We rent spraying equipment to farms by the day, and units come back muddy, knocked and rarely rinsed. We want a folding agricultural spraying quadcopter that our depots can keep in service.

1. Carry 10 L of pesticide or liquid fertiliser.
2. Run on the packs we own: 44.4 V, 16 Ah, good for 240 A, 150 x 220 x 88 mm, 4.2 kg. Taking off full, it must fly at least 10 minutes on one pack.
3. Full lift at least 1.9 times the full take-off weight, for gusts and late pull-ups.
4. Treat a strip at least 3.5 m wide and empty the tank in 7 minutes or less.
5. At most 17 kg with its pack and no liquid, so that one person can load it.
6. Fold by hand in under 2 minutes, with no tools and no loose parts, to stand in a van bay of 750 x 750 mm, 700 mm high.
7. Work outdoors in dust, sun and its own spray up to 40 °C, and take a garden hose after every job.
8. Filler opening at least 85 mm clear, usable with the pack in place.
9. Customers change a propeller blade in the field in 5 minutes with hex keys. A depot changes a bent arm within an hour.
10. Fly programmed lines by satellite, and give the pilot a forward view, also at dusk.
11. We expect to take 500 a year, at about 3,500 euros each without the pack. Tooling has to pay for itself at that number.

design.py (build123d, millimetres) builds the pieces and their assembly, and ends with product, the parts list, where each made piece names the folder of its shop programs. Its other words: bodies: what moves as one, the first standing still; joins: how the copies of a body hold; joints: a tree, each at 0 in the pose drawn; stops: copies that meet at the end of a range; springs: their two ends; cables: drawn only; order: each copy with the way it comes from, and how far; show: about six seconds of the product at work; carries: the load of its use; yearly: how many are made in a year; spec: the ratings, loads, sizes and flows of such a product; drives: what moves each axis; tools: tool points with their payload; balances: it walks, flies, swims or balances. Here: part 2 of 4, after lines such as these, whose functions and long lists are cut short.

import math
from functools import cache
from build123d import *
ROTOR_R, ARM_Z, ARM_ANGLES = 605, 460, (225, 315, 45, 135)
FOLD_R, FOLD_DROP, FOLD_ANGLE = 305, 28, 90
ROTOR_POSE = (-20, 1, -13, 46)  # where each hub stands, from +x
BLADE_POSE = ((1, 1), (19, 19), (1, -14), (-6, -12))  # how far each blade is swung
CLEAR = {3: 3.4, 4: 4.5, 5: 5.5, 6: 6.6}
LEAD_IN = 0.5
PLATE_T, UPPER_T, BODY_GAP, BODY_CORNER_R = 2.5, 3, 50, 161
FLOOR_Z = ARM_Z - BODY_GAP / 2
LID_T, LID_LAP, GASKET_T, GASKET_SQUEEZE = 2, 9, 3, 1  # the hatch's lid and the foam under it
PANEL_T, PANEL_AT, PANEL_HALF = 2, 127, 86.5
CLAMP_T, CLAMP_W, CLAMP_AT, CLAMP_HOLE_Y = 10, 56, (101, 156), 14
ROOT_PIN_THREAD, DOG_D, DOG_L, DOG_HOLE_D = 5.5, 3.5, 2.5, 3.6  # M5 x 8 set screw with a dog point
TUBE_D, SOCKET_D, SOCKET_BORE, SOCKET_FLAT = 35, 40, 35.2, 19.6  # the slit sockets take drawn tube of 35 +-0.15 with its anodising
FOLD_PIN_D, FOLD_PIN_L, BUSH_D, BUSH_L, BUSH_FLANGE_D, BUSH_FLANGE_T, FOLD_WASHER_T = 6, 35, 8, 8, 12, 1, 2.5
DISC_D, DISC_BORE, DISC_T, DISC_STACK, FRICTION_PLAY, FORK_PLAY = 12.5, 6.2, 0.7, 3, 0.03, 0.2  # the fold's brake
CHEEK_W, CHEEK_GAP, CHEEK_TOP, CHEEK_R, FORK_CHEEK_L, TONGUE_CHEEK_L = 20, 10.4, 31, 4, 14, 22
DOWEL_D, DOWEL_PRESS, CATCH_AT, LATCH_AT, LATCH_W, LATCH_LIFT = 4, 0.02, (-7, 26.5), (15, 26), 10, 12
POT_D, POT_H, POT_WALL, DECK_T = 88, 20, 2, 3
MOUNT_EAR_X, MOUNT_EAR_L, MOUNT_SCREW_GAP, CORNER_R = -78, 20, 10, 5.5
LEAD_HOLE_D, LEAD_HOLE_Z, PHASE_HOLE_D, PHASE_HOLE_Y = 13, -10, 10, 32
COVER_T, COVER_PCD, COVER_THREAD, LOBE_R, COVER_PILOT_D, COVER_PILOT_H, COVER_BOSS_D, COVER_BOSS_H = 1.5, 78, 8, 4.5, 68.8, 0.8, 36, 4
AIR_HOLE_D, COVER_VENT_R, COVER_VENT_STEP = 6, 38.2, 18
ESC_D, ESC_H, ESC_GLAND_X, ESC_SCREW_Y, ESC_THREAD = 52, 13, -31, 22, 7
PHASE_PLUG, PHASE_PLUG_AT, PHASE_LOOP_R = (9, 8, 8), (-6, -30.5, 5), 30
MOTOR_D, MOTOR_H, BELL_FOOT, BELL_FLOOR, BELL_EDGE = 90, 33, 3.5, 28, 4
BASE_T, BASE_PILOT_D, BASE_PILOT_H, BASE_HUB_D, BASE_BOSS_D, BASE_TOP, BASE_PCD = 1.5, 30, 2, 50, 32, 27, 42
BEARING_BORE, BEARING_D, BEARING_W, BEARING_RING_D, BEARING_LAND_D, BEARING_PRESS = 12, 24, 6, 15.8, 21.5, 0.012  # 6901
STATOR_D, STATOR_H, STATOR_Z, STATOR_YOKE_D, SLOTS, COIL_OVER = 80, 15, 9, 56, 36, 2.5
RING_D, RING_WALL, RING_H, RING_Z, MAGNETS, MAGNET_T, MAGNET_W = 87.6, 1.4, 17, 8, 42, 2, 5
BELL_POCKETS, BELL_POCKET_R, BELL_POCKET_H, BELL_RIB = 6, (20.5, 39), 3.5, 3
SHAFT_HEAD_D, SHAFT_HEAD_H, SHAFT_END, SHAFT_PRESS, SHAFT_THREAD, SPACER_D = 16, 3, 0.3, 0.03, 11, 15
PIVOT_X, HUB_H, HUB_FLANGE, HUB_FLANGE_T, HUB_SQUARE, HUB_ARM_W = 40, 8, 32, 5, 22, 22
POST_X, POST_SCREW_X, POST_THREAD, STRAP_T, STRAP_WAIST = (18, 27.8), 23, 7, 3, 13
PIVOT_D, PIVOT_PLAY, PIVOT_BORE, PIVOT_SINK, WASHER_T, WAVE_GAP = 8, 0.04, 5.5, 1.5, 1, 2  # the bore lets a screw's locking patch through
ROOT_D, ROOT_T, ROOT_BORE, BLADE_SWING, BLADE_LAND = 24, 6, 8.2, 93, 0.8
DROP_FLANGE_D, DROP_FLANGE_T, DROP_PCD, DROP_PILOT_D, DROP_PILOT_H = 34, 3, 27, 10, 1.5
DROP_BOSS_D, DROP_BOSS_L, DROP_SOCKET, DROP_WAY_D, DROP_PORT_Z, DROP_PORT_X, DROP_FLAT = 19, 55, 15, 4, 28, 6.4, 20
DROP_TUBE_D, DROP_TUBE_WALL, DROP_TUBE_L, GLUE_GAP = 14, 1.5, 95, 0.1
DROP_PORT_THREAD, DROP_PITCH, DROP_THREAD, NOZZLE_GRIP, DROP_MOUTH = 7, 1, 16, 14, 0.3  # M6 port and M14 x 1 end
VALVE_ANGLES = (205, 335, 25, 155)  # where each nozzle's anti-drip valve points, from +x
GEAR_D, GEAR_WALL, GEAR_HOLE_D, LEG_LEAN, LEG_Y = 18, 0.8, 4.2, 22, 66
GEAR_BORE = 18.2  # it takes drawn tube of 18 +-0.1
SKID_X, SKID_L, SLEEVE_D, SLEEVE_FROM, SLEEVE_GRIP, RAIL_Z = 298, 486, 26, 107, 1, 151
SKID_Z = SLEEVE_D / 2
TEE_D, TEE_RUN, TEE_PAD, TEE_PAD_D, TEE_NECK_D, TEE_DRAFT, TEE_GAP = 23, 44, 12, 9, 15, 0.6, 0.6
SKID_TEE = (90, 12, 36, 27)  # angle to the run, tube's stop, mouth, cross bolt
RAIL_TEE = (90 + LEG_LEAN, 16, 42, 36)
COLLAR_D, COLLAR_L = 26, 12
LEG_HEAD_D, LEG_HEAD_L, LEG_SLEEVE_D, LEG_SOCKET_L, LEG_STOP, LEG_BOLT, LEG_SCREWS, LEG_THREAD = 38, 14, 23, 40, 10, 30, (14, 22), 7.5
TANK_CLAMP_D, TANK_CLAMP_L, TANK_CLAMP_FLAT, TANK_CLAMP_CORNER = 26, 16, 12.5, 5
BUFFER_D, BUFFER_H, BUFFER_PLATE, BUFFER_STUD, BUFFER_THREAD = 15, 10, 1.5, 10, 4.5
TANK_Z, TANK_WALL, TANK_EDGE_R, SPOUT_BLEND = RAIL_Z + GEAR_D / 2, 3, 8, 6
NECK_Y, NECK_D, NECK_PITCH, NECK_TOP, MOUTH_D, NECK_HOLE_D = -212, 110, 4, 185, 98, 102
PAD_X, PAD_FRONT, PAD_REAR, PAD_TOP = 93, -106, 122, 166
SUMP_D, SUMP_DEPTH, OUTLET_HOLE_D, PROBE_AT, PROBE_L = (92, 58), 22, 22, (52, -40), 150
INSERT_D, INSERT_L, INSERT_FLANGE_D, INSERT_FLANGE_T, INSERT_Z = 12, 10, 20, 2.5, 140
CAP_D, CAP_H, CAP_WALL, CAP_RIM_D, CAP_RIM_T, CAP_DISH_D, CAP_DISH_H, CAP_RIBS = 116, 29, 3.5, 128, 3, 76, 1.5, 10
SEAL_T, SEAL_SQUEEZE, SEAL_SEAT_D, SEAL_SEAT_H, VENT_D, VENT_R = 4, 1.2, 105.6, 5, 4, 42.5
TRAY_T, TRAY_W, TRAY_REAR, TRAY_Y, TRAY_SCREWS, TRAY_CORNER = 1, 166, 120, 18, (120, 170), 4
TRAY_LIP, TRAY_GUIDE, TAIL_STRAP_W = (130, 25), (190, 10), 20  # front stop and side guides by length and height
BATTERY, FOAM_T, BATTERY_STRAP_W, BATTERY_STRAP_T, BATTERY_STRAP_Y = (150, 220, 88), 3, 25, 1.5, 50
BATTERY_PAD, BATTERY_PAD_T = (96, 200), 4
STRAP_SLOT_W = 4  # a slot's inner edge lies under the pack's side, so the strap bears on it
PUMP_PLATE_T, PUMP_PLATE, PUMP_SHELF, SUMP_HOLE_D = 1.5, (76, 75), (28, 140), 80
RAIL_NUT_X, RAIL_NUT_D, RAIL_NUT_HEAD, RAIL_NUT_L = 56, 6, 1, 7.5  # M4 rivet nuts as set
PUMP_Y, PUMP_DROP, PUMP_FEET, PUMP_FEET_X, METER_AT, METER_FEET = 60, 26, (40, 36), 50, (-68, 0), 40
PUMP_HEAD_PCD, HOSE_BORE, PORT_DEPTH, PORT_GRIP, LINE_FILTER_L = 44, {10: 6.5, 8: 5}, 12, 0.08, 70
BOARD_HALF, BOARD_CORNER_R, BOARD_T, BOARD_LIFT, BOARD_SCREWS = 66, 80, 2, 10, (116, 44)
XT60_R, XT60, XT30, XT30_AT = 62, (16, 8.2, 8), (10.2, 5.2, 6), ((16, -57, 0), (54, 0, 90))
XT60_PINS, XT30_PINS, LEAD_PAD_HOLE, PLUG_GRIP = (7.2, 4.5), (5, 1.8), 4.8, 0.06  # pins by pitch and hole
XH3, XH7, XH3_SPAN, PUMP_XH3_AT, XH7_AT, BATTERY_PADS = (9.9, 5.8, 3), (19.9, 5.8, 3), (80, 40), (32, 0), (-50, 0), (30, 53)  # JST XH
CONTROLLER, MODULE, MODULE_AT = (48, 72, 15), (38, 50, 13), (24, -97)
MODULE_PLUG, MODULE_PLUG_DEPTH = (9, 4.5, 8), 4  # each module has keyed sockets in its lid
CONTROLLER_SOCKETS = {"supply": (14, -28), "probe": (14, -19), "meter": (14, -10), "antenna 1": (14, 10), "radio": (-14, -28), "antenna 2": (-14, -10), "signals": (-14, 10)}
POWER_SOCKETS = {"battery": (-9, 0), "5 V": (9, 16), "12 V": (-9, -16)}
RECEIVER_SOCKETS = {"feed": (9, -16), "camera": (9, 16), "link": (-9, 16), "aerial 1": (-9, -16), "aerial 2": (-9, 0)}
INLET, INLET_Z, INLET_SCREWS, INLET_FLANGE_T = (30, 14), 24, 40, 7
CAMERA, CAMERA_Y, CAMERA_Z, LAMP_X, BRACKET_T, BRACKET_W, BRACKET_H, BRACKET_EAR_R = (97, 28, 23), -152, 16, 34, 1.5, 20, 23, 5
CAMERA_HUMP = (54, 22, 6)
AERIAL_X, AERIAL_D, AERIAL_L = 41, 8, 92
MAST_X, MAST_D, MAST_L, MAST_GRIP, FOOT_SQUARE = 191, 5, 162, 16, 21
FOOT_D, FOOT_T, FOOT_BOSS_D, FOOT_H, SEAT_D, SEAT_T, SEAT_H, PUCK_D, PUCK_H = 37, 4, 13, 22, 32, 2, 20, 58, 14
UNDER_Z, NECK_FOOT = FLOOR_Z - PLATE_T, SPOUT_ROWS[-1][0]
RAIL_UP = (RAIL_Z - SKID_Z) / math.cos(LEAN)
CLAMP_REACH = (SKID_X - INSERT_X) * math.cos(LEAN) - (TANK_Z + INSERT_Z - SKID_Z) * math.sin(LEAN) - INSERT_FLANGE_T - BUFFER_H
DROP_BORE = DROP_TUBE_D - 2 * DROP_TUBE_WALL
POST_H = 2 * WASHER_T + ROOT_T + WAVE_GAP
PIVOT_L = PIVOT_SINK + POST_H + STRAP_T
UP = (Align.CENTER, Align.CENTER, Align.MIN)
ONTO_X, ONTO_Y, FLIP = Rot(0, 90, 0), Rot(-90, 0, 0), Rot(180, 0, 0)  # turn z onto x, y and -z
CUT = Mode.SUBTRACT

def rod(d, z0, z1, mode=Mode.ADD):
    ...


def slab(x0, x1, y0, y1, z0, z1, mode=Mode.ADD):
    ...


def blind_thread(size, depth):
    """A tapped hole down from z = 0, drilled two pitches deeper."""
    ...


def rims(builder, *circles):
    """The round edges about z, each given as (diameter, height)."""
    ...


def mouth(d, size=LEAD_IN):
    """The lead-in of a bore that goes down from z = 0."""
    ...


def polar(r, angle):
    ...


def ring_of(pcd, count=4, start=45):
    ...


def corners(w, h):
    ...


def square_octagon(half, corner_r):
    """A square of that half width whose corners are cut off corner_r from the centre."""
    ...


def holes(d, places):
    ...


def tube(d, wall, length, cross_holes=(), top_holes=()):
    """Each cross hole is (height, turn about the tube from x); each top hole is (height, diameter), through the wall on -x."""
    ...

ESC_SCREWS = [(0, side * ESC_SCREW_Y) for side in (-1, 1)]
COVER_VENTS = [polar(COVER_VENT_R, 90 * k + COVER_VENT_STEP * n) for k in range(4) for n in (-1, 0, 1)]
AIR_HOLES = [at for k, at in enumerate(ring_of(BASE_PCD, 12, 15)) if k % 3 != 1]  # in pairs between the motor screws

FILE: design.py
@cache
def make_controller_cover():
    """It seats on z = 0, under the pot, and cools the speed controller."""
    foot = -COVER_T - COVER_BOSS_H
    with BuildPart() as cover:
        rod(POT_D, -COVER_T, 0)
        rod(COVER_PILOT_D, 0, COVER_PILOT_H)
        rod(COVER_BOSS_D, foot, 0)
        rod(DROP_PILOT_D + 0.1, foot, foot + 2, CUT)
        chamfer(rims(cover, (POT_D, -COVER_T), (COVER_PILOT_D, COVER_PILOT_H), (COVER_BOSS_D, foot), (DROP_PILOT_D + 0.1, foot)), LEAD_IN)
        with Locations(*ring_of(COVER_PCD), *ESC_SCREWS):
            rod(CLEAR[3], -COVER_T, COVER_PILOT_H, CUT)
        with Locations(*COVER_VENTS):
            rod(AIR_HOLE_D, -COVER_T, 0, CUT)
        with Locations(*ring_of(DROP_PCD)):
            rod(3, foot, COVER_PILOT_H, CUT)
    return cover.part


@cache
def make_motor_base():
    upper_seat, seat_d = BASE_TOP - BEARING_W, BEARING_D - BEARING_PRESS
    with BuildPart() as base:
        rod(MOTOR_D, 0, BASE_T)
        rod(BASE_PILOT_D, -BASE_PILOT_H, 0)
        rod(BASE_HUB_D, 0, STATOR_Z)
        rod(BASE_BOSS_D, 0, BASE_TOP)
        rod(BEARING_LAND_D, -BASE_PILOT_H, BASE_TOP, CUT)
        rod(seat_d, -BASE_PILOT_H, BEARING_W, CUT)  # seats for two 6901 bearings
        rod(seat_d, upper_seat, BASE_TOP, CUT)
        chamfer(rims(base, (BASE_PILOT_D, -BASE_PILOT_H), (seat_d, -BASE_PILOT_H), (BASE_BOSS_D, BASE_TOP), (seat_d, BASE_TOP), (MOTOR_D, 0)), LEAD_IN)
        with Locations(*ring_of(BASE_PCD)):
            rod(4, 0, STATOR_Z, CUT)
        with Locations(*AIR_HOLES):
            rod(AIR_HOLE_D, 0, STATOR_Z, CUT)
        with Locations((0, PHASE_HOLE_Y)):
            rod(PHASE_HOLE_D, 0, BASE_T, CUT)
    return base.part


def bell_pockets():
    """The ribs between them are a fan: they draw air up through the stator's hub, and drive it down past the coils and out under the rim."""
    with BuildSketch(mode=Mode.PRIVATE) as pockets:
        Circle(BELL_POCKET_R[1])
        Circle(BELL_POCKET_R[0], mode=CUT)
        with PolarLocations(0, BELL_POCKETS // 2, angular_range=180):
            Rectangle(MOTOR_D, BELL_RIB, mode=CUT)
        fillet(pockets.vertices(), CORNER_R)
    return pockets.sketch


@cache
def make_motor_bell():
    with BuildPart() as bell:
        rod(MOTOR_D, BELL_FOOT, MOTOR_H)
        chamfer(rims(bell, (MOTOR_D, MOTOR_H)), BELL_EDGE)
        rod(RING_D + GLUE_GAP, BELL_FOOT, RING_Z + RING_H, CUT)
        rod(RING_D - 2 * RING_WALL, BELL_FOOT, BELL_FLOOR, CUT)
        rod(BEARING_BORE, BELL_FLOOR, MOTOR_H, CUT)
        chamfer(rims(bell, (RING_D + GLUE_GAP, BELL_FOOT), (BEARING_BORE, MOTOR_H)), 0.3)
        extrude(Pos(0, 0, BELL_FLOOR) * bell_pockets(), amount=BELL_POCKET_H, mode=CUT)
        with Locations(*corners(HUB_SQUARE, HUB_SQUARE)):
            rod(4, BELL_FLOOR, MOTOR_H, CUT)
    return bell.part


@cache
def make_motor_shaft():
    """Its head centres the propeller hub."""
    top = MOTOR_H + SHAFT_HEAD_H
    with BuildPart() as shaft:
        rod(BEARING_BORE, SHAFT_END, MOTOR_H)
        with Locations((0, 0, BASE_TOP)):
            Cone(BEARING_BORE / 2, (BEARING_BORE + SHAFT_PRESS) / 2, BELL_FLOOR - BASE_TOP, align=UP)
        rod(BEARING_BORE + SHAFT_PRESS, BELL_FLOOR, MOTOR_H)
        rod(SHAFT_HEAD_D - 0.05, MOTOR_H, top)
        chamfer(rims(shaft, (BEARING_BORE, SHAFT_END), (SHAFT_HEAD_D - 0.05, top)), LEAD_IN)
        with Locations(Pos(0, 0, SHAFT_END) * FLIP):
            blind_thread(5, SHAFT_THREAD)
    return shaft.part


@cache
def make_bearing_spacer():
    length = BASE_TOP - 2 * BEARING_W
    with BuildPart() as spacer:
        rod(SPACER_D, 0, length)
        rod(BEARING_BORE + 0.2, 0, length, CUT)
        chamfer(rims(spacer, (BEARING_BORE + 0.2, length)), 0.3)
    return spacer.part


# ---- Propeller hub

def hub_plan():
    with BuildSketch(mode=Mode.PRIVATE) as plan:
        RectangleRounded(HUB_FLANGE, HUB_FLANGE, 5)
        SlotCenterToCenter(2 * PIVOT_X, HUB_ARM_W)
        fillet([v for v in plan.vertices() if abs(abs(v.Y) - HUB_ARM_W / 2) < 1e-3 and abs(v.X) < HUB_FLANGE], 3)
    return plan.sketch


@cache
def make_prop_hub():
    top = HUB_H + POST_H
    with BuildPart() as hub:
        extrude(hub_plan(), amount=top)
        slab(-POST_X[0], POST_X[0], -HUB_FLANGE, HUB_FLANGE, HUB_FLANGE_T, top, CUT)
        for side in (-1, 1):
            slab(side * POST_X[1], side * 2 * PIVOT_X, -HUB_FLANGE, HUB_FLANGE, HUB_H, top, CUT)
        rod(SHAFT_HEAD_D, 0, top, CUT)
        with Locations(FLIP):
            mouth(SHAFT_HEAD_D)
        with Locations(*corners(HUB_SQUARE, HUB_SQUARE)):
            rod(CLEAR[4], 0, top, CUT)
        with Locations(*[(side * PIVOT_X, 0) for side in (-1, 1)]):
            rod(5, 0, HUB_H, CUT)
            rod(PIVOT_D, HUB_H - PIVOT_SINK, HUB_H, CUT)
        with Locations(*[(side * POST_SCREW_X, 0, top) for side in (-1, 1)]):
            blind_thread(3, POST_THREAD)
    return hub.part


@cache
def make_blade_sleeve():
    """The blade swings on it; it stands between hub and screw head, so the screw can't pinch the root."""
    with BuildPart() as sleeve:
        rod(PIVOT_D - PIVOT_PLAY, 0, PIVOT_L)
        rod(PIVOT_BORE, 0, PIVOT_L, CUT)
        chamfer(rims(sleeve, (PIVOT_D - PIVOT_PLAY, 0), (PIVOT_BORE, 0)), 0.2)
    return sleeve.part


@cache
def make_hub_strap():
    with BuildPart() as strap:
        with BuildSketch() as flat:
            Rectangle(2 * PIVOT_X, STRAP_WAIST)
            with Locations(*[(side * PIVOT_X, 0) for side in (-1, 1)]):
                Circle(HUB_ARM_W / 2)
            fillet([v for v in flat.vertices() if abs(abs(v.Y) - STRAP_WAIST / 2) < 1e-3], 15)
            holes(PIVOT_D, [(side * PIVOT_X, 0) for side in (-1, 1)])
            holes(CLEAR[3], [(side * POST_SCREW_X, 0) for side in (-1, 1)])
        extrude(amount=STRAP_T)
    return strap.part


@cache
def make_nozzle_flange():
    """It seats on z = 0 and hangs down; the hose comes in from -x."""
    with BuildPart() as flange:
        rod(DROP_FLANGE_D, -DROP_FLANGE_T, 0)
        rod(DROP_PILOT_D, 0, DROP_PILOT_H)
        rod(DROP_BOSS_D, -DROP_BOSS_L, 0)
        rod(DROP_TUBE_D + GLUE_GAP, -DROP_BOSS_L, DROP_SOCKET - DROP_BOSS_L, CUT)
        rod(DROP_WAY_D, -DROP_BOSS_L, 5 - DROP_PORT_Z, CUT)
        chamfer(rims(flange, (DROP_PILOT_D, DROP_PILOT_H), (DROP_BOSS_D, -DROP_BOSS_L), (DROP_TUBE_D + GLUE_GAP, -DROP_BOSS_L)), LEAD_IN)
        slab(-DROP_BOSS_D, -DROP_PORT_X, -DROP_BOSS_D, DROP_BOSS_D, -DROP_PORT_Z - DROP_FLAT / 2, DROP_FLAT / 2 - DROP_PORT_Z, CUT)
        with Locations(Pos(-DROP_PORT_X, 0, -DROP_PORT_Z) * Rot(0, -90, 0)):
            blind_thread(6, DROP_PORT_THREAD)
        with Locations(*ring_of(DROP_PCD)):
            rod(CLEAR[3], -DROP_FLANGE_T, 0, CUT)
    return flange.part


# ---- Landing gear

def tee_body(angle, mouth_at, bolt, collar):
    """The run lies along z and the branch leans from it toward +x; a bolt crosses each along y."""
    bolts = (Location(), Rot(0, angle, 0) * Pos(0, 0, bolt))
    with BuildPart() as body:
        rod(TEE_D, -TEE_RUN / 2, TEE_RUN / 2)
        with Locations(Rot(0, angle, 0)):
            rod(TEE_D - 0.4, 0, mouth_at)
            if collar:
                rod(COLLAR_D, mouth_at - COLLAR_L, mouth_at)
        for at, pad in zip(bolts, (TEE_PAD, TEE_PAD + 2 * collar)):
            with Locations(at * ONTO_Y, at * ONTO_Y * FLIP):
                Cone(TEE_PAD_D / 2 + 1, TEE_PAD_D / 2, pad, align=UP)
            with Locations(at * ONTO_Y):
                rod(GEAR_HOLE_D, -TEE_D, TEE_D, CUT)
    return body.part


def skid_tee_cores():
    """The rooms in it: each half of the run, and the branch."""
    (angle, stop, mouth_at, _), widen, bore = SKID_TEE, math.tan(math.radians(TEE_DRAFT)), GEAR_BORE / 2
    rooms = []
    for turn in (Location(), FLIP):
        with BuildPart(mode=Mode.PRIVATE) as run:
            with Locations(turn):
                Cone(bore, bore + TEE_RUN * widen, TEE_RUN, align=UP)
        rooms.append(run.part)
    with BuildPart(mode=Mode.PRIVATE) as branch:
        with Locations(Rot(0, angle, 0)):
            Cone(TEE_NECK_D / 2, TEE_NECK_D / 2 + stop * widen, stop, align=UP)
            with Locations((0, 0, stop)):
                Cone(bore, bore + 2 * mouth_at * widen, 2 * mouth_at, align=UP)
    return [*rooms, branch.part]


@cache
def make_skid_tee():
    angle, _, mouth_at, bolt = SKID_TEE
    body = tee_body(angle, mouth_at, bolt, collar=False)
    with BuildPart() as tee:
        add(body)
        add(skid_tee_cores(), mode=CUT)
    return tee.part


def rail_tee_room():
    angle, stop, mouth_at, _ = RAIL_TEE
    with BuildPart(mode=Mode.PRIVATE) as room:
        rod(GEAR_D, -TEE_RUN / 2, TEE_RUN / 2)
        with Locations(Rot(0, angle, 0)):
            rod(TEE_NECK_D, 0, stop)
            rod(GEAR_D, stop, mouth_at)
    return room.part


@cache
def make_rail_tee_left():
    """Two bolts draw it and its mirror image shut round leg and rail."""
    angle, _, mouth_at, bolt = RAIL_TEE
    body = tee_body(angle, mouth_at, bolt, collar=True)
    with BuildPart() as shell:
        add(body)
        add(rail_tee_room(), mode=CUT)
        slab(-TEE_D, 2 * mouth_at, -TEE_D, TEE_GAP / 2, -TEE_RUN, TEE_RUN, CUT)
    return shell.part


@cache
def make_rail_tee_right():
    with BuildPart() as shell:
        add(make_rail_tee_left())
        mirror(about=Plane.XZ, mode=Mode.REPLACE)
    return shell.part


def under_floor():
    """The lower plate's underside, in a leg socket's frame."""
    return Rot(0, LEG_LEAN, 0)


@cache
def make_leg_socket():
    """The leg comes up along z; the slanted face meets the lower plate."""
    with BuildPart() as socket:
        rod(LEG_HEAD_D, -LEG_HEAD_L, LEG_HEAD_D / 4)
        rod(LEG_SLEEVE_D, -LEG_SOCKET_L, 0)
        rod(GEAR_BORE, -LEG_SOCKET_L, -LEG_STOP, CUT)
        chamfer(rims(socket, (LEG_SLEEVE_D, -LEG_SOCKET_L), (GEAR_BORE, -LEG_SOCKET_L), (LEG_HEAD_D, -LEG_HEAD_L)), LEAD_IN)
        with Locations(under_floor()):
            rod(2 * LEG_HEAD_D, 0, LEG_HEAD_D, CUT)
            with Locations(*corners(*LEG_SCREWS)):
                blind_thread(4, LEG_THREAD)
        with Locations(Pos(0, 0, -LEG_BOLT) * ONTO_Y):
            rod(GEAR_HOLE_D, -LEG_SLEEVE_D, LEG_SLEEVE_D, CUT)
    return socket.part


@cache
def make_tank_clamp():
    """It slides on the leg; one bolt passes through it and the leg into a rubber buffer on the tank, which takes up the moulding's spread."""
    with BuildPart() as clamp:
        with BuildSketch() as plan:
            Circle(TANK_CLAMP_D / 2)
            with Locations((-CLAMP_REACH / 2, 0)):
                Rectangle(CLAMP_REACH, TANK_CLAMP_D)
            fillet(plan.vertices().group_by(Axis.X)[0], TANK_CLAMP_CORNER)
            with Locations((TANK_CLAMP_FLAT + TANK_CLAMP_D / 2, 0)):
                Rectangle(TANK_CLAMP_D, TANK_CLAMP_D, mode=CUT)
            Circle(GEAR_BORE / 2, mode=CUT)
        extrude(amount=TANK_CLAMP_L / 2, both=True)
        chamfer(rims(clamp, (GEAR_BORE, TANK_CLAMP_L / 2), (GEAR_BORE, -TANK_CLAMP_L / 2)), LEAD_IN)
        with Locations(ONTO_X):
            rod(GEAR_HOLE_D, -TANK_CLAMP_D, TANK_CLAMP_D, CUT)
    return clamp.part


# ---- On the tank

@cache
def make_cap_seal():
    """Closed-cell EPDM sponge, which 2 N m on the cap squeezes by 30 %."""
    with BuildPart() as seal:
        with BuildSketch():
            Circle(SEAL_SEAT_D / 2 + 0.2)
            Circle(MOUTH_D / 2, mode=CUT)
        extrude(amount=SEAL_T)
    return seal.part


def bent_edge(length, height):
    """A flange of the tray along y, with its inner face on x = 0 and a bend radius of one thickness."""
    with BuildPart(mode=Mode.PRIVATE) as edge:
        with BuildSketch(Plane.XZ) as section:
            Polygon((-2 * TRAY_T, 0), (TRAY_T, 0), (TRAY_T, height), (0, height), (0, TRAY_T), (-2 * TRAY_T, TRAY_T), align=None)
            fillet(section.vertices().group_by(Axis.Y)[1].sort_by(Axis.X)[-1], TRAY_T)
            fillet(section.vertices().group_by(Axis.Y)[0].sort_by(Axis.X)[-1], 2 * TRAY_T)
        extrude(amount=length / 2, both=True)
        fillet(edge.edges().filter_by(Axis.X).group_by(Axis.Z)[-1], TRAY_CORNER)
    return edge.part


def tray_floor():
    """What lies flat between the bends."""
    front = TRAY_T - BATTERY[1] / 2
    with BuildSketch(mode=Mode.PRIVATE) as floor:
        with Locations((0, (front + TRAY_REAR) / 2)):
            RectangleRounded(TRAY_W - 2 * TRAY_T, TRAY_REAR - front, 2 * TRAY_CORNER)
        holes(CLEAR[4], corners(*TRAY_SCREWS))
        with Locations(*corners(BATTERY[0] + STRAP_SLOT_W, 2 * BATTERY_STRAP_Y)):
            SlotOverall(BATTERY_STRAP_W + 6, STRAP_SLOT_W, rotation=90, mode=CUT)
        for side in (-1, 1):
            with Locations(*[(side * 30, 18 * k) for k in range(-4, 5)]):
                SlotOverall(48, 8, rotation=side * 30, mode=CUT)
    return floor.sketch


TRAY_EDGES = [(0, TRAY_W / 2, TRAY_GUIDE), (180, TRAY_W / 2, TRAY_GUIDE), (270, BATTERY[1] / 2, TRAY_LIP)]  # direction, inner face, size


@cache
def make_battery_tray():
    """The pack slides in from behind, between two guides, until it meets the lip."""
    with BuildPart() as tray:
        extrude(tray_floor(), amount=TRAY_T)
        for turn, face, size in TRAY_EDGES:
            add(Rot(0, 0, turn) * Pos(face, 0) * bent_edge(*size))
    return tray.part


def pad(width, length, thickness):
    with BuildPart() as foam:
        with BuildSketch():
            RectangleRounded(width, length, 4)
        extrude(amount=thickness)
    return foam.part


@cache
def make_battery_pad():
    return pad(*BATTERY_PAD, BATTERY_PAD_T)


@cache
def make_module_pad():
    return pad(MODULE[0] - 2, MODULE[1] - 2, FOAM_T)


PUMP_HOLES = [(y, PUMP_Y + PUMP_FEET_X + x) for x, y in corners(*PUMP_FEET)]
PLATE_HOLES = corners(2 * RAIL_NUT_X, 2 * LEG_Y)
METER_HOLES = [(METER_AT[0], METER_AT[1] + side * METER_FEET / 2) for side in (-1, 1)]


@cache
def make_pump_plate():
    """It hangs under both rails, forks round the sump, and comes off downward with the pump."""
    (x, y), (shelf_x, shelf_y), gap = PUMP_PLATE, PUMP_SHELF, SUMP_HOLE_D / 2
    half = [(gap + 4, gap + 2), (gap + 8, -y), (x, -y), (x, y), (shelf_x, shelf_y)]
    with BuildPart() as plate:
        with BuildSketch() as flat:
            Polygon(*half, *[(-u, v) for u, v in half[::-1]], align=None)
            fillet(flat.vertices(), 8)
            holes(CLEAR[4], [*PLATE_HOLES, *PUMP_HOLES])
            holes(CLEAR[3], METER_HOLES)
        extrude(amount=PUMP_PLATE_T)
    return plate.part


XT60_AT = [Rot(0, 0, angle) * Pos(XT60_R, 0) * Rot(0, 0, 90) for angle in ARM_ANGLES]
XT30_PLACES = [Pos(x, y) * Rot(0, 0, turn) for x, y, turn in XT30_AT]


@cache
def make_distribution_board():
    with BuildPart() as board:
        with BuildSketch():
            Polygon(*square_octagon(BOARD_HALF, BOARD_CORNER_R), align=None)
            holes(3.2, corners(*BOARD_SCREWS))
            holes(LEAD_PAD_HOLE, [(side * BATTERY_PADS[0] / 2, BATTERY_PADS[1]) for side in (-1, 1)])
            for places, (pitch, d) in ((XT60_AT, XT60_PINS), (XT30_PLACES, XT30_PINS)):
                holes(d, [at * Pos(side * pitch / 2, 0) for at in places for side in (-1, 1)])
        extrude(amount=BOARD_T)
    return board.part


# ---- Bought: fasteners

BUTTON = {3: (5.7, 1.65, 2), 4: (7.6, 2.2, 2.5), 5: (9.5, 2.75, 3)}  # ISO 7380: head, height, key
SOCKET_HEAD = {3: (5.5, 3, 2.5), 4: (7, 4, 3)}  # ISO 4762
LOCK_NUT = {3: (5.5, 2.4, 4), 4: (7, 3.2, 5), 5: (8, 4.7, 6.2)}  # ISO 10511: flats, hexagon, height


def hexagon(flats, z0, z1, mode=Mode.ADD):
    extrude(Pos(0, 0, z0) * Face(Wire.make_polygon([polar(flats / math.sqrt(3), 60 * k) for k in range(6)])), amount=z1 - z0, mode=mode)


@cache
def button_screw(size, length):
    d, h, key = BUTTON[size]
    with BuildPart() as screw:
        with BuildSketch(Plane.XZ):
            with BuildLine():
                Polyline((0.27 * d, h), (0, h), (0, -length), (0.38 * size, -length), (size / 2, 0.12 * size - length), (size / 2, 0), (d / 2, 0), (d / 2, 0.15 * h))
                RadiusArc((d / 2, 0.15 * h), (0.27 * d, h), -0.6 * d)
            make_face()
        revolve(axis=Axis.Z)
        hexagon(key, 0.35 * h, h, CUT)
    return screw.part


@cache
def cap_screw(size, length):
    d, h, key = SOCKET_HEAD[size]
    with BuildPart() as screw:
        rod(size, -length, 0)
        rod(d, 0, h)
        chamfer(rims(screw, (size, -length), (d, h)), 0.1 * size)
        hexagon(key, 0.45 * h, h, CUT)
    return screw.part


@cache
def lock_nut(size):
    flats, body, h = LOCK_NUT[size]
    with BuildPart() as nut:
        hexagon(flats, 0, body)
        rod(0.93 * flats, 0, h)
        chamfer(rims(nut, (0.93 * flats, h)), 0.4)
        rod(size, 0, h, CUT)
    return nut.part


@cache
def washer(bore, d, thickness):
    return tube(d, (d - bore) / 2, thickness)


@cache
def wave_spring():
    """It gives a blade three times the friction that its weight asks for. Drawn as a plain ring at its fitted length"""
    return washer(9, 12, WAVE_GAP)


@cache
def standoff(length):
    with BuildPart() as post:
        hexagon(5.5, 0, length)
        rod(3, 0, length, CUT)
    return post.part


@cache
def blind_rivet(wall):
    """Drawn set through a socket and its tube."""
    back = TUBE_D / 2 - wall - SOCKET_FLAT - 0.2
    with BuildPart() as rivet:
        with BuildSketch(Plane.XZ):
            with BuildLine():
                Polyline((1.2, 1.7), (1.2, 0.5), (0, 0.5), (0, back - 4.5), (2, back - 4.5), (2.9, back - 1.6), (2.9, back - 0.6), (2, back), (2, 0), (4, 0), (4, 0.5))
                RadiusArc((4, 0.5), (1.2, 1.7), -6)
            make_face()
        revolve(axis=Axis.Z)
    return rivet.part


@cache
def dowel():
    with BuildPart() as pin:
        rod(DOWEL_D, 0, CHEEK_W)
        chamfer(rims(pin, (DOWEL_D, 0), (DOWEL_D, CHEEK_W)), 0.4)
    return pin.part


@cache
def shoulder_screw():
    """ISO 7379; the shoulder's end lies on z = 0."""
    with BuildPart() as screw:
        rod(5, -9.5, -2.4)
        rod(3.9, -2.4, 0)
        rod(FOLD_PIN_D - 0.02, 0, FOLD_PIN_L)
        rod(10, FOLD_PIN_L, FOLD_PIN_L + 4.5)
        chamfer(rims(screw, (5, -9.5), (10, FOLD_PIN_L + 4.5)), 0.4)
        hexagon(3, FOLD_PIN_L + 2.1, FOLD_PIN_L + 4.5, CUT)
    return screw.part


@cache
def disc_springs():
    """Two nested pairs, rim to rim, at their fitted height. Drawn as one piece"""
    inner, outer, cone = DISC_BORE / 2, DISC_D / 2, DISC_STACK / 2 - 2 * DISC_T
    with BuildPart() as stack:
        with BuildSketch(Plane.XZ):
            Polygon((inner, 0), (outer, cone), (outer, DISC_STACK - cone), (inner, DISC_STACK), (inner, DISC_STACK - 2 * DISC_T),
                    (outer - 0.3, DISC_STACK / 2), (inner, 2 * DISC_T), align=None)
        revolve(axis=Axis.Z)
    return stack.part


@cache
def dog_screw():
    """ISO 4028; its origin is the middle of its top face."""
    with BuildPart() as screw:
        rod(5, -ROOT_PIN_THREAD, 0)
        rod(DOG_D, -ROOT_PIN_THREAD - DOG_L, 0)
        chamfer(rims(screw, (DOG_D, -ROOT_PIN_THREAD - DOG_L), (5, 0)), 0.3)
        hexagon(2.5, -3, 0, CUT)
    return screw.part


@cache
def buffer_stud():
    """A rubber buffer's plate on the tank, which seats on z = 0."""
    with BuildPart() as plate:
        rod(BUFFER_D - 0.6, 0, BUFFER_PLATE)
        rod(4, -BUFFER_STUD, 0)
        chamfer(rims(plate, (4, -BUFFER_STUD)), 0.4)
    return plate.part


@cache
def buffer_nut():
    with BuildPart() as plate:
        rod(BUFFER_D - 0.6, BUFFER_H - BUFFER_PLATE, BUFFER_H)
        rod(6.2, BUFFER_H - BUFFER_THREAD - 1, BUFFER_H)
        rod(4, BUFFER_H - BUFFER_THREAD, BUFFER_H, CUT)
    return plate.part


@cache
def buffer_rubber():
    with BuildPart() as rubber:
        rod(BUFFER_D, BUFFER_PLATE, BUFFER_H - BUFFER_PLATE)
        rod(6.2, BUFFER_H - BUFFER_THREAD - 1, BUFFER_H, CUT)
    return rubber.part


@cache
def rivet_nut():
    """Drawn set in a rail's wall, without its knurl"""
    with BuildPart() as nut:
        rod(9, 0, RAIL_NUT_HEAD)
        rod(RAIL_NUT_D, -RAIL_NUT_L, 0)
        rod(8, -3, -1.85)
        rod(4, -RAIL_NUT_L, 0, CUT)
        rod(4.7, -3, RAIL_NUT_HEAD, CUT)
    return nut.part


@cache
def flanged_bush():
    with BuildPart() as bush:
        rod(BUSH_D, BUSH_FLANGE_T - BUSH_L, 0)
        rod(BUSH_FLANGE_D, 0, BUSH_FLANGE_T)
        chamfer(rims(bush, (BUSH_D, BUSH_FLANGE_T - BUSH_L)), 0.3)
        rod(FOLD_PIN_D + 0.03, -BUSH_L, BUSH_FLANGE_T, CUT)
    return bush.part


@cache
def grommet(hole, bore, panel):
    with BuildPart() as ring:
        rod(hole + 4, 0, 2)
        rod(hole + 2.5, -panel - 2, -panel)
        fillet(ring.edges().filter_by(GeomType.CIRCLE), 0.8)
        rod(hole, -panel, 0)
        rod(bore, -panel - 2, 2, CUT)
    return ring.part

@cache
def cable_tie(d, held_d, width):
    """Drawn shut round a tube and the lead that lies on its +x side."""
    def loop(grow):
        with BuildSketch(mode=Mode.PRIVATE) as outline:
            big, small, apart = d / 2 + grow, held_d / 2 + grow, (d + held_d) / 2
            turn = math.degrees(math.acos((big - small) / apart))
            Circle(big)
            with Locations((apart, 0)):
                Circle(small)
            (ax, ay), (bx, by) = polar(big, turn), polar(small, turn)
            Polygon((ax, -ay), (apart + bx, -by), (apart + bx, by), (ax, ay), align=None)
        return outline.sketch
    with BuildPart() as tie:
        extrude(loop(1), amount=width / 2, both=True)
        slab(d / 2 + held_d, d / 2 + held_d + 4, -2.4, 2.4, -width / 2 - 0.6, width / 2 + 0.6)
        extrude(loop(0), amount=width, both=True, mode=CUT)
    return tie.part


@cache
def tube_plug():
    """Its four ribs are drawn as the tube squeezes them."""
    bore = GEAR_D - 2 * GEAR_WALL
    with BuildPart() as plug:
        rod(GEAR_D, 0, 4)
        fillet(rims(plug, (GEAR_D, 4)), 3)
        rod(bore - 2.4, -11, 0)
        for k in range(4):
            rod(bore + 0.1, -2.4 * (k + 1), 0.9 - 2.4 * (k + 1))
        rod(bore - 4.8, -11, 0, CUT)
    return plug.part


# ---- Bought: drives

@cache
def stator_core():
    with BuildPart() as core:
        with BuildSketch():
            Circle(STATOR_D / 2)
            Circle(STATOR_D / 2 - 1.5, mode=CUT)
            with PolarLocations(STATOR_D / 2, SLOTS, 180 / SLOTS):
                Rectangle(5, 1.4, mode=CUT)
            with PolarLocations((STATOR_D + STATOR_YOKE_D) / 4 - 0.6, SLOTS):
                Rectangle((STATOR_D - STATOR_YOKE_D) / 2, 2.4)
            Circle(STATOR_YOKE_D / 2)
            Circle(BASE_BOSS_D / 2 + 0.02, mode=CUT)
            holes(7.5, ring_of(44, 12, 15))
        extrude(amount=STATOR_H)
    return core.part


@cache
def stator_winding():
    length, middle = (STATOR_D - STATOR_YOKE_D) / 2 - 3, (STATOR_D + STATOR_YOKE_D) / 4 - 0.5
    with BuildPart(mode=Mode.PRIVATE) as coil:
        with BuildSketch(Plane.YZ):
            with Locations((0, STATOR_H / 2)):
                SlotOverall(STATOR_H + 2 * COIL_OVER, 4.8, rotation=90)
                Rectangle(2.4, STATOR_H, mode=CUT)
        extrude(amount=length / 2, both=True)
    with BuildPart() as winding:
        rod(2 * middle + 2, -COIL_OVER - 1, 0.6 - COIL_OVER)  # the links between the coils
        rod(2 * middle - 6, -COIL_OVER - 1, 0.6 - COIL_OVER, CUT)
        with PolarLocations(middle, SLOTS):
            add(coil.part)
    return winding.part


@cache
def magnet_ring():
    back = RING_D / 2 - RING_WALL
    with BuildPart() as ring:
        with BuildSketch():
            Circle(RING_D / 2)
            Circle(back - MAGNET_T, mode=CUT)
            with PolarLocations(back - MAGNET_T, MAGNETS):
                Rectangle(2 * MAGNET_T, 2 * math.pi * (back - MAGNET_T) / MAGNETS - MAGNET_W, mode=CUT)
        extrude(amount=RING_H)
    return ring.part


@cache
def speed_controller():
    """The arm's loom is potted into it on -x. Its only contacts are those of the sealed phase socket, which faces +x."""
    (x, y, z), (width, depth, length) = PHASE_PLUG_AT, PHASE_PLUG
    with BuildPart() as esc:
        rod(ESC_D, 0, ESC_H)
        fillet(rims(esc, (ESC_D, ESC_H)), 2)
        slab(ESC_GLAND_X, 4 - ESC_D / 2, -7, 7, 0, ESC_H + 2)
        slab(x - length - 2, x, y - depth / 2, y / 2, 0, 2 * z)
        keyed(width - 2 - PLUG_GRIP, depth - 2 - PLUG_GRIP, -length, 0, CUT, Pos(x, y, z) * ONTO_X)
        with Locations(*ESC_SCREWS):
            rod(3, 0, ESC_THREAD, CUT)
    return esc.part


@cache
def phase_plug():
    width, depth, length = PHASE_PLUG
    with BuildPart() as plug:
        keyed(width, depth, 0, length)
        keyed(width - 2, depth - 2, -length, 0)
    return plug.part


@cache
def pump_case():
    """The shaft lies along x."""
    with BuildPart() as case:
        with Locations(ONTO_X):
            rod(50, 12, 40)
            rod(46, 40, 108)
        chamfer(case.edges().filter_by(GeomType.CIRCLE).sort_by(Axis.X)[-1], 3)
        slab(PUMP_FEET_X - 27, PUMP_FEET_X + 27, -24, 24, 12, PUMP_DROP)
        with Locations(ONTO_X):
            rod(38, 12, 32, CUT)
            rod(8.1, 32, 100, CUT)
            rod(31, 44, 92, CUT)
            with Locations(*ring_of(PUMP_HEAD_PCD)):
                rod(3, 12, 22, CUT)
        with Locations(*[(PUMP_FEET_X + x, y, PUMP_DROP) for x, y in corners(*PUMP_FEET)]):
            rod(4, -8, 0, CUT)
    return case.part


@cache
def pump_head():
    """The inlet faces -y and the outlet +y. Above 3.5 bar the sprung bypass valve in its end lets the liquid back to the inlet.
    The way between the ports, by three chambers and their valves, is drawn straight"""
    with BuildPart() as head:
        with BuildSketch(Plane.YZ.offset(-15)):
            RectangleRounded(50, 50, 14)
        extrude(amount=27)
        with Locations(ONTO_Y):
            rod(17, -38, 38)
            rod(6.5, -38, 38, CUT)
            rod(10 - PORT_GRIP, -38, PORT_DEPTH - 38, CUT)
            rod(8 - PORT_GRIP, 38 - PORT_DEPTH, 38, CUT)
        with Locations(ONTO_X):
            rod(18, -23, -15)  # the bypass valve and its setting screw
            rod(8, -27, -23)
            with Locations(*ring_of(PUMP_HEAD_PCD)):
                rod(CLEAR[3], -15, 12, CUT)
            with Locations(*ring_of(22, 3, 90)):
                rod(16, 2, 9, CUT)
    return head.part


@cache
def pump_rotor():
    with BuildPart() as rotor:
        with Locations(ONTO_X):
            rod(8, 22, 99.9)
            rod(30, 44.1, 91.9)
        with Locations(Pos(22, 0, 0) * Rot(0, 94, 0)):  # the wobble plate that works the pistons
            rod(34, -4, 2)
    return rotor.part


# ---- Bought: liquid

G14_D, G14_PITCH, BOSS_T = 13.16, 1.337, 4  # G1/4
FITTING_H, FITTING_DEPTH = 16.5, 14.5
ELBOW_THREAD, ELBOW_DROP, ELBOW_REACH, ELBOW_DEPTH, ELBOW_BORE = 7, 16.5, 24, 18, 7


def push_port(hose, start, end, d=None, depth=PORT_DEPTH):
    """A push-in socket along z, less its collar."""
    rod(d or hose + 6.5, start, end)
    rod(hose - PORT_GRIP, end - depth, end, CUT)
    rod(hose + 2, end - 3, end, CUT)
    rod(hose + 3.5, end - 3, end - 2, CUT)


@cache
def release_collar(hose, d, high):
    with BuildPart() as collar:
        rod(hose + 2, -3, 1)
        rod(hose + 3.5, -3, -2)
        rod(d, 1, high)
        rod(hose + 0.2, -3, high, CUT)
    return collar.part


@cache
def hose_union():
    with BuildPart() as union:
        rod(12, -3, 3)
        with Locations(Location(), FLIP):
            push_port(8, 2, 15)
        rod(6, -15, 15, CUT)
    return union.part


@cache
def line_filter():
    """Its stem plugs into the nozzle fitting, whose frame it shares."""
    with BuildPart() as body:
        rod(6, FITTING_H - FITTING_DEPTH, 22)
        rod(12, 22, LINE_FILTER_L - 15)
        push_port(8, LINE_FILTER_L - 15, LINE_FILTER_L)
        rod(4, 0, LINE_FILTER_L, CUT)
        rod(9, 25, LINE_FILTER_L - 18, CUT)
    return body.part


def hose(d, start, end, *leads):
    """Polyurethane tube between two ports, each a frame at its mouth with z pointing out. leads: how far out of each the tube turns."""
    stations = [(port * Pos(0, 0, z)).position for port, z in ((start, -PORT_DEPTH), *zip((start, end), leads), (end, -PORT_DEPTH))]
    with BuildPart() as piece:
        with BuildLine():
            FilletPolyline(*stations, radius=3 * d - 0.5) if leads else Line(*stations)
        with BuildSketch(Plane(stations[0], z_dir=stations[1] - stations[0])):
            Circle(d / 2)
            Circle(HOSE_BORE[d] / 2, mode=CUT)
        sweep()
    return piece.part


TEE_PORTS = (Location(), FLIP, ONTO_X)


@cache
def hose_tee():
    with BuildPart() as body:
        with Locations(*TEE_PORTS):
            rod(12, 0, 9)
        with Locations(*TEE_PORTS):
            push_port(8, 8, 20)
        with Locations(*TEE_PORTS):
            rod(6, 0, 9, CUT)
    return body.part


@cache
def nozzle_fitting():
    with BuildPart() as fitting:
        hexagon(12, 0, 4)
        rod(6, -5, 0)
        push_port(6, 4, FITTING_H, 11.8, FITTING_DEPTH)
        rod(3, -5, FITTING_H, CUT)
    return fitting.part


@cache
def outlet_elbow():
    with BuildPart() as elbow:
        rod(18, 5.5, ELBOW_DROP + 9.5)
        fillet(rims(elbow, (18, ELBOW_DROP + 9.5)), 3)
        hexagon(16, 0, 5.5)
        rod(G14_D, -ELBOW_THREAD, 0)
        with Locations(Pos(0, 0, ELBOW_DROP) * ONTO_X):
            push_port(10, 0, ELBOW_REACH, 17.8, ELBOW_DEPTH)
            rod(6.8, 0, ELBOW_REACH, CUT)
        rod(ELBOW_BORE, -ELBOW_THREAD, ELBOW_DROP + 4, CUT)
    return elbow.part


@cache
def filler_neck():
    with BuildPart() as neck:
        rod(SEAL_SEAT_D - 1, NECK_FOOT, NECK_TOP)
        rod(NECK_D, NECK_FOOT, NECK_TOP - NECK_PITCH)
        rod(NECK_D + 4, NECK_FOOT, NECK_FOOT + 2)
        rod(NECK_HOLE_D, NECK_FOOT - 4, NECK_FOOT)
        chamfer(rims(neck, (NECK_D, NECK_TOP - NECK_PITCH), (NECK_HOLE_D, NECK_FOOT - 4)), 1)
        rod(MOUTH_D, NECK_FOOT - 4, NECK_TOP, CUT)
    return neck.part


@cache
def tank_boss():
    with BuildPart() as boss:
        rod(32, 0, BOSS_T)
        rod(OUTLET_HOLE_D, -8, 0)
        rod(G14_D, -8, BOSS_T, CUT)
    return boss.part


@cache
def tank_insert():
    with BuildPart() as insert:
        rod(INSERT_FLANGE_D, 0, INSERT_FLANGE_T)
        rod(INSERT_D, -INSERT_L, 0)
        rod(4, 1.5 - INSERT_L, INSERT_FLANGE_T, CUT)
    return insert.part


@cache
def strainer():
    """Its slit spigot springs into the elbow, and it leaves the tank with it."""
    with BuildPart() as thimble:
        rod(10, 0, 40)
        rod(ELBOW_BORE + 0.1, -6, 0)
        rod(8.6, 1, 39, CUT)
        rod(ELBOW_BORE - 1, -6, 1, CUT)
        slab(-4, 4, -0.4, 0.4, -6, -1, CUT)
        with Locations(*[Rot(0, 0, 45 * k) for k in range(4)]):
            slab(-6, 6, -0.4, 0.4, 5, 37, CUT)
    return thimble.part


@cache
def level_probe():
    """It stands on the tank's belly beside the sump, and reads from the 10 L line down to the last 0.3 L. Its lead leaves along x."""
    with BuildPart() as probe:
        hexagon(17, 0, 7)
        rod(10, 7, 12)
        slab(0, 8, -2, 2, 7, 12)
        rod(G14_D, -8, 0)
        rod(8, -PROBE_L, 0)
    return probe.part


@cache
def cap_vent():
    """It lets air in as the pump draws, and no liquid out."""
    with BuildPart() as vent:
        rod(VENT_D + 3, 0, 1)
        rod(VENT_D + 0.3, -CAP_WALL, 0)
        with Locations((0, 0, -CAP_WALL - 2)):
            Cone(VENT_D / 2 - 0.3, VENT_D / 2 + 0.6, 2, align=UP)
        rod(2, -CAP_WALL - 2, 1, CUT)
    return vent.part


@cache
def flow_meter():
    """It hangs from z = 0."""
    with BuildPart() as meter:
        with BuildSketch():
            SlotCenterToCenter(METER_FEET, 12, rotation=90)
        extrude(amount=-7)
        rod(30, -PUMP_DROP - 10, 0)
        with Locations(Pos(0, 0, -PUMP_DROP) * ONTO_Y):
            rod(14, -30, 30)
            rod(5, -30, 30, CUT)
            rod(8 - PORT_GRIP, 30 - PORT_DEPTH, 30, CUT)
            rod(8 - PORT_GRIP, -30, PORT_DEPTH - 30, CUT)
        with Locations(*[(0, side * METER_FEET / 2) for side in (-1, 1)]):
            rod(3, -7, 0, CUT)
    return meter.part


VALVE_Z, NOZZLE_RING_Z, NOZZLE_GROOVE_D, NOZZLE_CORD = -25, -10, 8.6, 1.5


@cache
def nozzle_body():
    """The drop tube screws in from z = 0 until it seats, over a spigot whose O-ring it squeezes by a fifth. The anti-drip valve lies on +x."""
    with BuildPart() as body:
        rod(19, -17, 0)
        rod(16, -50, 0)
        with Locations(Pos(0, 0, VALVE_Z) * ONTO_X):
            rod(17, -9, 24)
            rod(9, 0, 24, CUT)
        rod(DROP_TUBE_D, -NOZZLE_GRIP, 0, CUT)
        rod(NOZZLE_GROOVE_D, -NOZZLE_GRIP, NOZZLE_RING_Z + 1)
        rod(DROP_BORE - 0.3, -NOZZLE_GRIP, NOZZLE_RING_Z - 1)
        rod(DROP_BORE - 0.3, NOZZLE_RING_Z + 1, NOZZLE_RING_Z + 3)
        rod(5, -50, 0, CUT)
    return body.part


@cache
def nozzle_ring():
    with BuildPart() as ring:
        Torus((NOZZLE_GROOVE_D + DROP_BORE) / 4, NOZZLE_CORD / 2)
    return ring.part


@cache
def valve_cap():
    with BuildPart() as cap:
        rod(23, 15, 27)
        with Locations(*[Rot(0, 0, 60 * k) for k in range(3)]):
            slab(-14.5, 14.5, -1.6, 1.6, 15, 27)
        rod(15, 27, 42)
        fillet(rims(cap, (15, 42)), 2)
        rod(17, 15, 24, CUT)
    return cap.part


@cache
def nozzle_cap():
    with BuildPart() as cap:
        rod(28, -55, -42)
        with Locations((0, 0, -62)):
            Cone(9, 14, 7, align=UP)
        fillet(rims(cap, (28, -42)), 2)
        with BuildSketch(Plane.YZ):
            Polygon((-22, -61), (22, -61), (22, -55), (13, -48), (-13, -48), (-22, -55), align=None)
        extrude(amount=1.3, both=True)
        rod(16, -54, -42, CUT)
        rod(11, -62, -54, CUT)
    return cap.part


@cache
def nozzle_tip():
    """Its fan spreads along y. It is turned across the line of flight, and then clamped by the cap."""
    with BuildPart() as tip:
        rod(15, -54, -52)
        rod(11, -65, -54)
        rod(4, -62, -52, CUT)
        rod(0.9, -65, -62, CUT)
        slab(-0.5, 0.5, -6, 6, -65, -63.5, CUT)
    return tip.part


# ---- Bought: electrics

def case(width, length, height, radius, z=0):
    with BuildSketch(Plane.XY.offset(z), mode=Mode.PRIVATE) as plan:
        RectangleRounded(width, length, radius)
    extrude(plan.sketch, amount=height)


def keyed(width, depth, z0, z1, mode=Mode.ADD, at=Location()):
    """A connector's section, with two corners cut off so that it goes in one way only."""
    w, d, cut = width / 2, depth / 2, depth / 4
    extrude(at * Pos(0, 0, z0) * Face(Wire.make_polygon([(-w, -d), (w - cut, -d), (w, cut - d), (w, d - cut), (w - cut, d), (-w, d)])), amount=z1 - z0, mode=mode)


@cache
def board_socket(size, pins=None):
    width, depth, height = size
    with BuildPart() as socket:
        keyed(width, depth, 0, height)
        keyed(width - 2, depth - 2, height, height + depth * 0.8)
        if pins:
            with Locations((-pins[0] / 2, 0), (pins[0] / 2, 0)):
                rod(pins[1] - 0.2, -BOARD_T - 1, 0)
    return socket.part


@cache
def lead_plug(size):
    width, depth, height = size
    with BuildPart() as plug:
        keyed(width, depth, height, height + 2 * depth)
        keyed(width - 2 - PLUG_GRIP, depth - 2 - PLUG_GRIP, height, height + depth * 0.8, CUT)
    return plug.part


@cache
def power_inlet():
    """Its flange lies behind the panel, at z = 0."""
    with BuildPart() as inlet:
        case(INLET_SCREWS + 9, INLET[1] + 4, INLET_FLANGE_T, 4, -INLET_FLANGE_T)
        case(*INLET, 26, 2, -16)
        keyed(INLET[0] - 4 - PLUG_GRIP, INLET[1] - 4 - PLUG_GRIP, 2, 10, CUT)
        with Locations(*[(side * INLET_SCREWS / 2, 0) for side in (-1, 1)]):
            rod(3, -INLET_FLANGE_T, 0, CUT)
    return inlet.part


@cache
def battery_plug():
    with BuildPart() as plug:
        keyed(INLET[0] - 4, INLET[1] - 4, 2, 10)
        case(*INLET, 22, 3, 10)
    return plug.part


@cache
def battery():
    width, length, height = BATTERY
    with BuildPart() as pack:
        Box(width, length, height, align=UP)
        fillet(pack.edges(), 4)
        for side in (-1, 1):  # the case is waisted at both ends, between its corner guards
            slab(-width / 2 + 22, width / 2 - 22, side * length / 2, side * (length / 2 - 2), 0, height, CUT)
        with BuildSketch(Plane.XY.offset(22)):  # handle
            with Locations((0, length / 2 - 6)):
                RectangleRounded(96, 44, 12)
                RectangleRounded(82, 34, 6, mode=CUT)
        extrude(amount=16)
        slab(-20, 20, length / 2 - 3, length / 2 + 3, 56, 72)  # lead outlet, with the charge lamps beside it
        with Locations(*[Pos(28 + 6 * k, length / 2 - 2, 64) * ONTO_Y for k in range(4)]):
            rod(3, -1, 0, CUT)
    return pack.part


@cache
def battery_strap():
    """It passes under the tray, whose underside is z = 0."""
    height = TRAY_T + BATTERY_PAD_T + BATTERY[2]
    with BuildPart() as strap:
        for grow, mode in ((BATTERY_STRAP_T, Mode.ADD), (0, CUT)):
            with BuildSketch(Plane.XZ) as loop:
                with Locations((0, height / 2)):
                    Rectangle(BATTERY[0] + 2 * grow, height + 2 * grow)
                fillet(loop.vertices().group_by(Axis.Y)[-1], 4 + grow)
                if grow:
                    fillet(loop.vertices().group_by(Axis.Y)[0], grow)
            extrude(amount=BATTERY_STRAP_W / 2, both=True, mode=mode)
        slab(BATTERY[0] / 2 + 1, BATTERY[0] / 2 + 5, -15, 15, 50, 62)  # buckle
    return strap.part


@cache
def tail_strap():
    """It passes round the pack, both straps and the tray's lip, and draws the pack against the lip."""
    def loop(grow):
        with BuildSketch(mode=Mode.PRIVATE) as outline:
            RectangleRounded(BATTERY[0] + 2 * grow, BATTERY[1] + 2 * grow, 4 + grow)
            with Locations((0, -TRAY_T)):
                RectangleRounded(TRAY_LIP[0] + 2 + 2 * grow, BATTERY[1] + 2 * grow, 1 + grow)
            with Locations(*[(0, side * BATTERY_STRAP_Y) for side in (-1, 1)]):
                RectangleRounded(BATTERY[0] + 2 * (BATTERY_STRAP_T + grow), BATTERY_STRAP_W + 2 + 2 * grow, 1 + grow)
        return outline.sketch
    with BuildPart() as strap:
        extrude(loop(BATTERY_STRAP_T) - loop(0), amount=TAIL_STRAP_W)
        slab(54, 66, BATTERY[1] / 2 + 1, BATTERY[1] / 2 + 5, 0, TAIL_STRAP_W)  # buckle
    return strap.part


def module(size, sockets):
    """A cased board with keyed sockets in its lid."""
    width, length, height = size
    with BuildPart() as unit:
        case(width, length, height, 3)
        chamfer(unit.edges().group_by(Axis.Z)[-1], 1)
        for x, y in sockets.values():
            keyed(MODULE_PLUG[0] - PLUG_GRIP, MODULE_PLUG[1] - PLUG_GRIP, -MODULE_PLUG_DEPTH, 0, CUT, Pos(x, y, height))
    return unit.part


@cache
def module_plug():
    """Its lead leaves at z = 0."""
    width, depth, height = MODULE_PLUG
    with BuildPart() as plug:
        keyed(width, depth, -height, 0)
    return plug.part


@cache
def camera():
    """It looks along -y."""
    width, depth, height = CAMERA
    with BuildPart() as body:
        Box(width, depth, height)
        fillet(body.edges().filter_by(Axis.Z).group_by(Axis.Y)[0], 7)
        fillet(body.edges().group_by(Axis.Z)[-1], 4)
        case(*CAMERA_HUMP[:2], CAMERA_HUMP[2] + 4, 5, height / 2 - 4)  # over the lens's housing
        fillet(body.edges().group_by(Axis.Z)[-1], 4)
        with Locations(Pos(0, -depth / 2, 0) * Rot(90, 0, 0)):
            rod(18, 0, 3)
            rod(12, 0, 3, CUT)
            with Locations((-LAMP_X, -1), (LAMP_X, -1)):
                rod(14, -2, 0, CUT)
        with Locations(*[Rot(0, turn, 0) for turn in (-90, 90)]):
            rod(3, width / 2 - 8, width / 2, CUT)
    return body.part


@cache
def lens(d):
    with BuildPart() as glass:
        rod(d, 0, 3.5)
        fillet(rims(glass, (d, 3.5)), 1.5)
    return glass.part


@cache
def aerial():
    with BuildPart() as whip:
        rod(AERIAL_D + 2, 0, 14)
        rod(AERIAL_D, 0, AERIAL_L)
        fillet(rims(whip, (AERIAL_D, AERIAL_L)), 3)
        rod(3, 0, 8, CUT)
    return whip.part


@cache
def antenna():
    with BuildPart() as puck:
        with BuildSketch(Plane.XZ) as half:
            Polygon((0, 0), (PUCK_D / 2 - 3, 0), (PUCK_D / 2, 3), (PUCK_D / 2, 8), (PUCK_D / 2 - 7, PUCK_H), (0, PUCK_H), align=None)
            fillet(half.vertices().filter_by(lambda v: v.X > 1 and v.Y > 1), 3)
        revolve(axis=Axis.Z)
    return puck.part


# ---- Where each copy stands. Lists for the arms run arm by arm.

HERE = Location()
ARMS = [Rot(0, 0, angle) * Pos(0, 0, ARM_Z) for angle in ARM_ANGLES]
FOLDS = [arm * Pos(FOLD_R, 0, 0) for arm in ARMS]
MOTORS = [arm * Pos(ROTOR_R, 0, 0) for arm in ARMS]
ROTORS = [Pos(motor.position) * Rot(0, 0, pose) for motor, pose in zip(MOTORS, ROTOR_POSE)]
HUBS = [rotor * Pos(0, 0, MOTOR_H) for rotor in ROTORS]
PIVOTS = [hub * Rot(0, 0, turn) * Pos(PIVOT_X, 0, HUB_H) for hub in HUBS for turn in (0, 180)]
SWINGS = [swing for pair in BLADE_POSE for swing in pair]
BLADES = [pivot * Pos(0, 0, WASHER_T + ROOT_T / 2) * Rot(0, 0, swing) for pivot, swing in zip(PIVOTS, SWINGS)]
COVERS = [motor * Pos(0, 0, -POT_H) for motor in MOTORS]
DROPS = [cover * Pos(0, 0, -COVER_T - COVER_BOSS_H) for cover in COVERS]
ESCS = [cover * Pos(0, 0, COVER_PILOT_H) for cover in COVERS]
NOZZLES = [Pos(drop.position) * Pos(0, 0, DROP_SOCKET - DROP_BOSS_L - DROP_TUBE_L + NOZZLE_GRIP) * Rot(0, 0, turn) for drop, turn in zip(DROPS, VALVE_ANGLES)]
PORTS = [drop * Pos(-DROP_PORT_X, 0, -DROP_PORT_Z) * Rot(0, -90, 0) for drop in DROPS]
CLAMPS = [arm * Pos(r, 0, 0) for arm in ARMS for r in CLAMP_AT]
SIDES = (HERE, Rot(0, 0, 180))
SKIDS = [side * Pos(SKID_X, 0, SKID_Z) * Rot(0, -LEG_LEAN, 0) for side in SIDES]
LEGS = [skid * Pos(0, y, 0) for skid in SKIDS for y in (-LEG_Y, LEG_Y)]
SKID_TEES = [leg * Location(Plane((0, 0, 0), x_dir=(0, 0, 1), z_dir=(0, 1, 0))) for leg in LEGS]
RAIL_TEES = [leg * Pos(0, 0, RAIL_UP) * Rot(0, 0, 180) * FLIP for leg in LEGS]
TANK = Pos(0, 0, TANK_Z)
CAP = TANK * Pos(0, NECK_Y, NECK_TOP + SEAL_T - SEAL_SQUEEZE)
OUTLET = TANK * Pos(0, 0, -SUMP_DEPTH) * FLIP
PROBE = TANK * Pos(*PROBE_AT) * FLIP
TRAY = TANK * Pos(0, TRAY_Y, PAD_TOP + INSERT_FLANGE_T)
PACK = TRAY * Pos(0, 0, TRAY_T + BATTERY_PAD_T)
SHELF = Pos(0, 0, RAIL_Z - GEAR_D / 2 - RAIL_NUT_HEAD - PUMP_PLATE_T)
PUMP = SHELF * Pos(0, PUMP_Y, -PUMP_DROP) * Rot(0, 0, 90)
FLOOR, UNDER, ROOF = Pos(0, 0, FLOOR_Z), Pos(0, 0, UNDER_Z), Pos(0, 0, FLOOR_Z + BODY_GAP)
WALLS = [Rot(0, 0, turn) * Pos(0, -PANEL_AT, FLOOR_Z) * Rot(90, 0, 0) for turn in (0, 90, 270, 180)]  # front, right, left, rear
REAR_INLET = WALLS[3] * Pos(0, INLET_Z, 0)
BOARD = FLOOR * Pos(0, 0, BOARD_LIFT + BOARD_T)
MODULES = [FLOOR * Pos(side * MODULE_AT[0], MODULE_AT[1]) for side in (1, -1)]
PLUGS = {name: at * Pos(x, y, FOAM_T + size[2] + MODULE_PLUG[2] - MODULE_PLUG_DEPTH)
         for at, size, sockets in ((BOARD, CONTROLLER, CONTROLLER_SOCKETS), (MODULES[0], MODULE, POWER_SOCKETS), (MODULES[1], MODULE, RECEIVER_SOCKETS))
         for name, (x, y) in sockets.items()}
HATCH_TOP = ROOF * Pos(0, 0, UPPER_T + GASKET_T - GASKET_SQUEEZE)
WINGS = [side * Pos(MAST_X, 0, UNDER_Z) for side in SIDES]
SEATS = [wing * Pos(0, 0, FOOT_H - 2 * MAST_GRIP + MAST_L + SEAT_H) for wing in WINGS]
EYE = FLOOR * Pos(0, CAMERA_Y, CAMERA_Z)
XH3_AT = [Pos(math.copysign(XH3_SPAN[0] / 2, at.position.X), math.copysign(XH3_SPAN[1] / 2, at.position.Y)) * Rot(0, 0, 90) for at in XT60_AT]
XH3_AT.append(Pos(*PUMP_XH3_AT) * Rot(0, 0, 90))
ARM_TIES, MAST_TIES = (FOLD_R + 100, FOLD_R + 145), (110, 50)
METER = SHELF * Pos(*METER_AT)
ELBOW_PORT = OUTLET * Pos(ELBOW_REACH, 0, BOSS_T + ELBOW_DROP) * ONTO_X
FEED_UNIONS = [Location(Plane((-174, -92, 220), z_dir=(-8, 6, 39))), Location(Plane((164, -84, 228), z_dir=(8, 6, 39)))]
HOSE_TEES = [METER * Pos(0, -82, -PUMP_DROP) * Location(Plane((0, 0, 0), x_dir=(0, 1, 0), z_dir=(-1, 0, 0))),
             *[Location(Plane((x, 12, 338), x_dir=(0, 0, -1), z_dir=(0, -1, 0))) for x in (-174, 172)]]
TEE_MOUTHS = [[tee_at * port * Pos(0, 0, 20) for port in TEE_PORTS] for tee_at in HOSE_TEES]
UNION_MOUTHS = [[union * turn * Pos(0, 0, 15) for turn in (FLIP, HERE)] for union in FEED_UNIONS]
PUMP_MOUTHS = [PUMP * ONTO_Y * turn * Pos(0, 0, 38) for turn in (FLIP, HERE)]
METER_MOUTHS = [METER * Pos(0, 0, -PUMP_DROP) * ONTO_Y * turn * Pos(0, 0, 30) for turn in (HERE, FLIP)]
HOSES = {  # the liquid's way: sump, pump, flow meter, middle tee, and up each side to the tee that feeds two arms
    "Suction hose": (10, ELBOW_PORT * Pos(0, 0, PORT_DEPTH - ELBOW_DEPTH), PUMP_MOUTHS[0], 54, 34),
    "Pump hose": (8, PUMP_MOUTHS[1], METER_MOUTHS[0], 30),
    "Meter hose": (8, METER_MOUTHS[1], TEE_MOUTHS[0][2]),
    "Left feed hose": (8, TEE_MOUTHS[0][0], UNION_MOUTHS[0][0], 40, 25),
    "Right feed hose": (8, TEE_MOUTHS[0][1], UNION_MOUTHS[1][0], 165, 25),
    "Left riser hose": (8, UNION_MOUTHS[0][1], TEE_MOUTHS[1][2], 24, 30),
    "Right riser hose": (8, UNION_MOUTHS[1][1], TEE_MOUTHS[2][2], 24, 30),
}
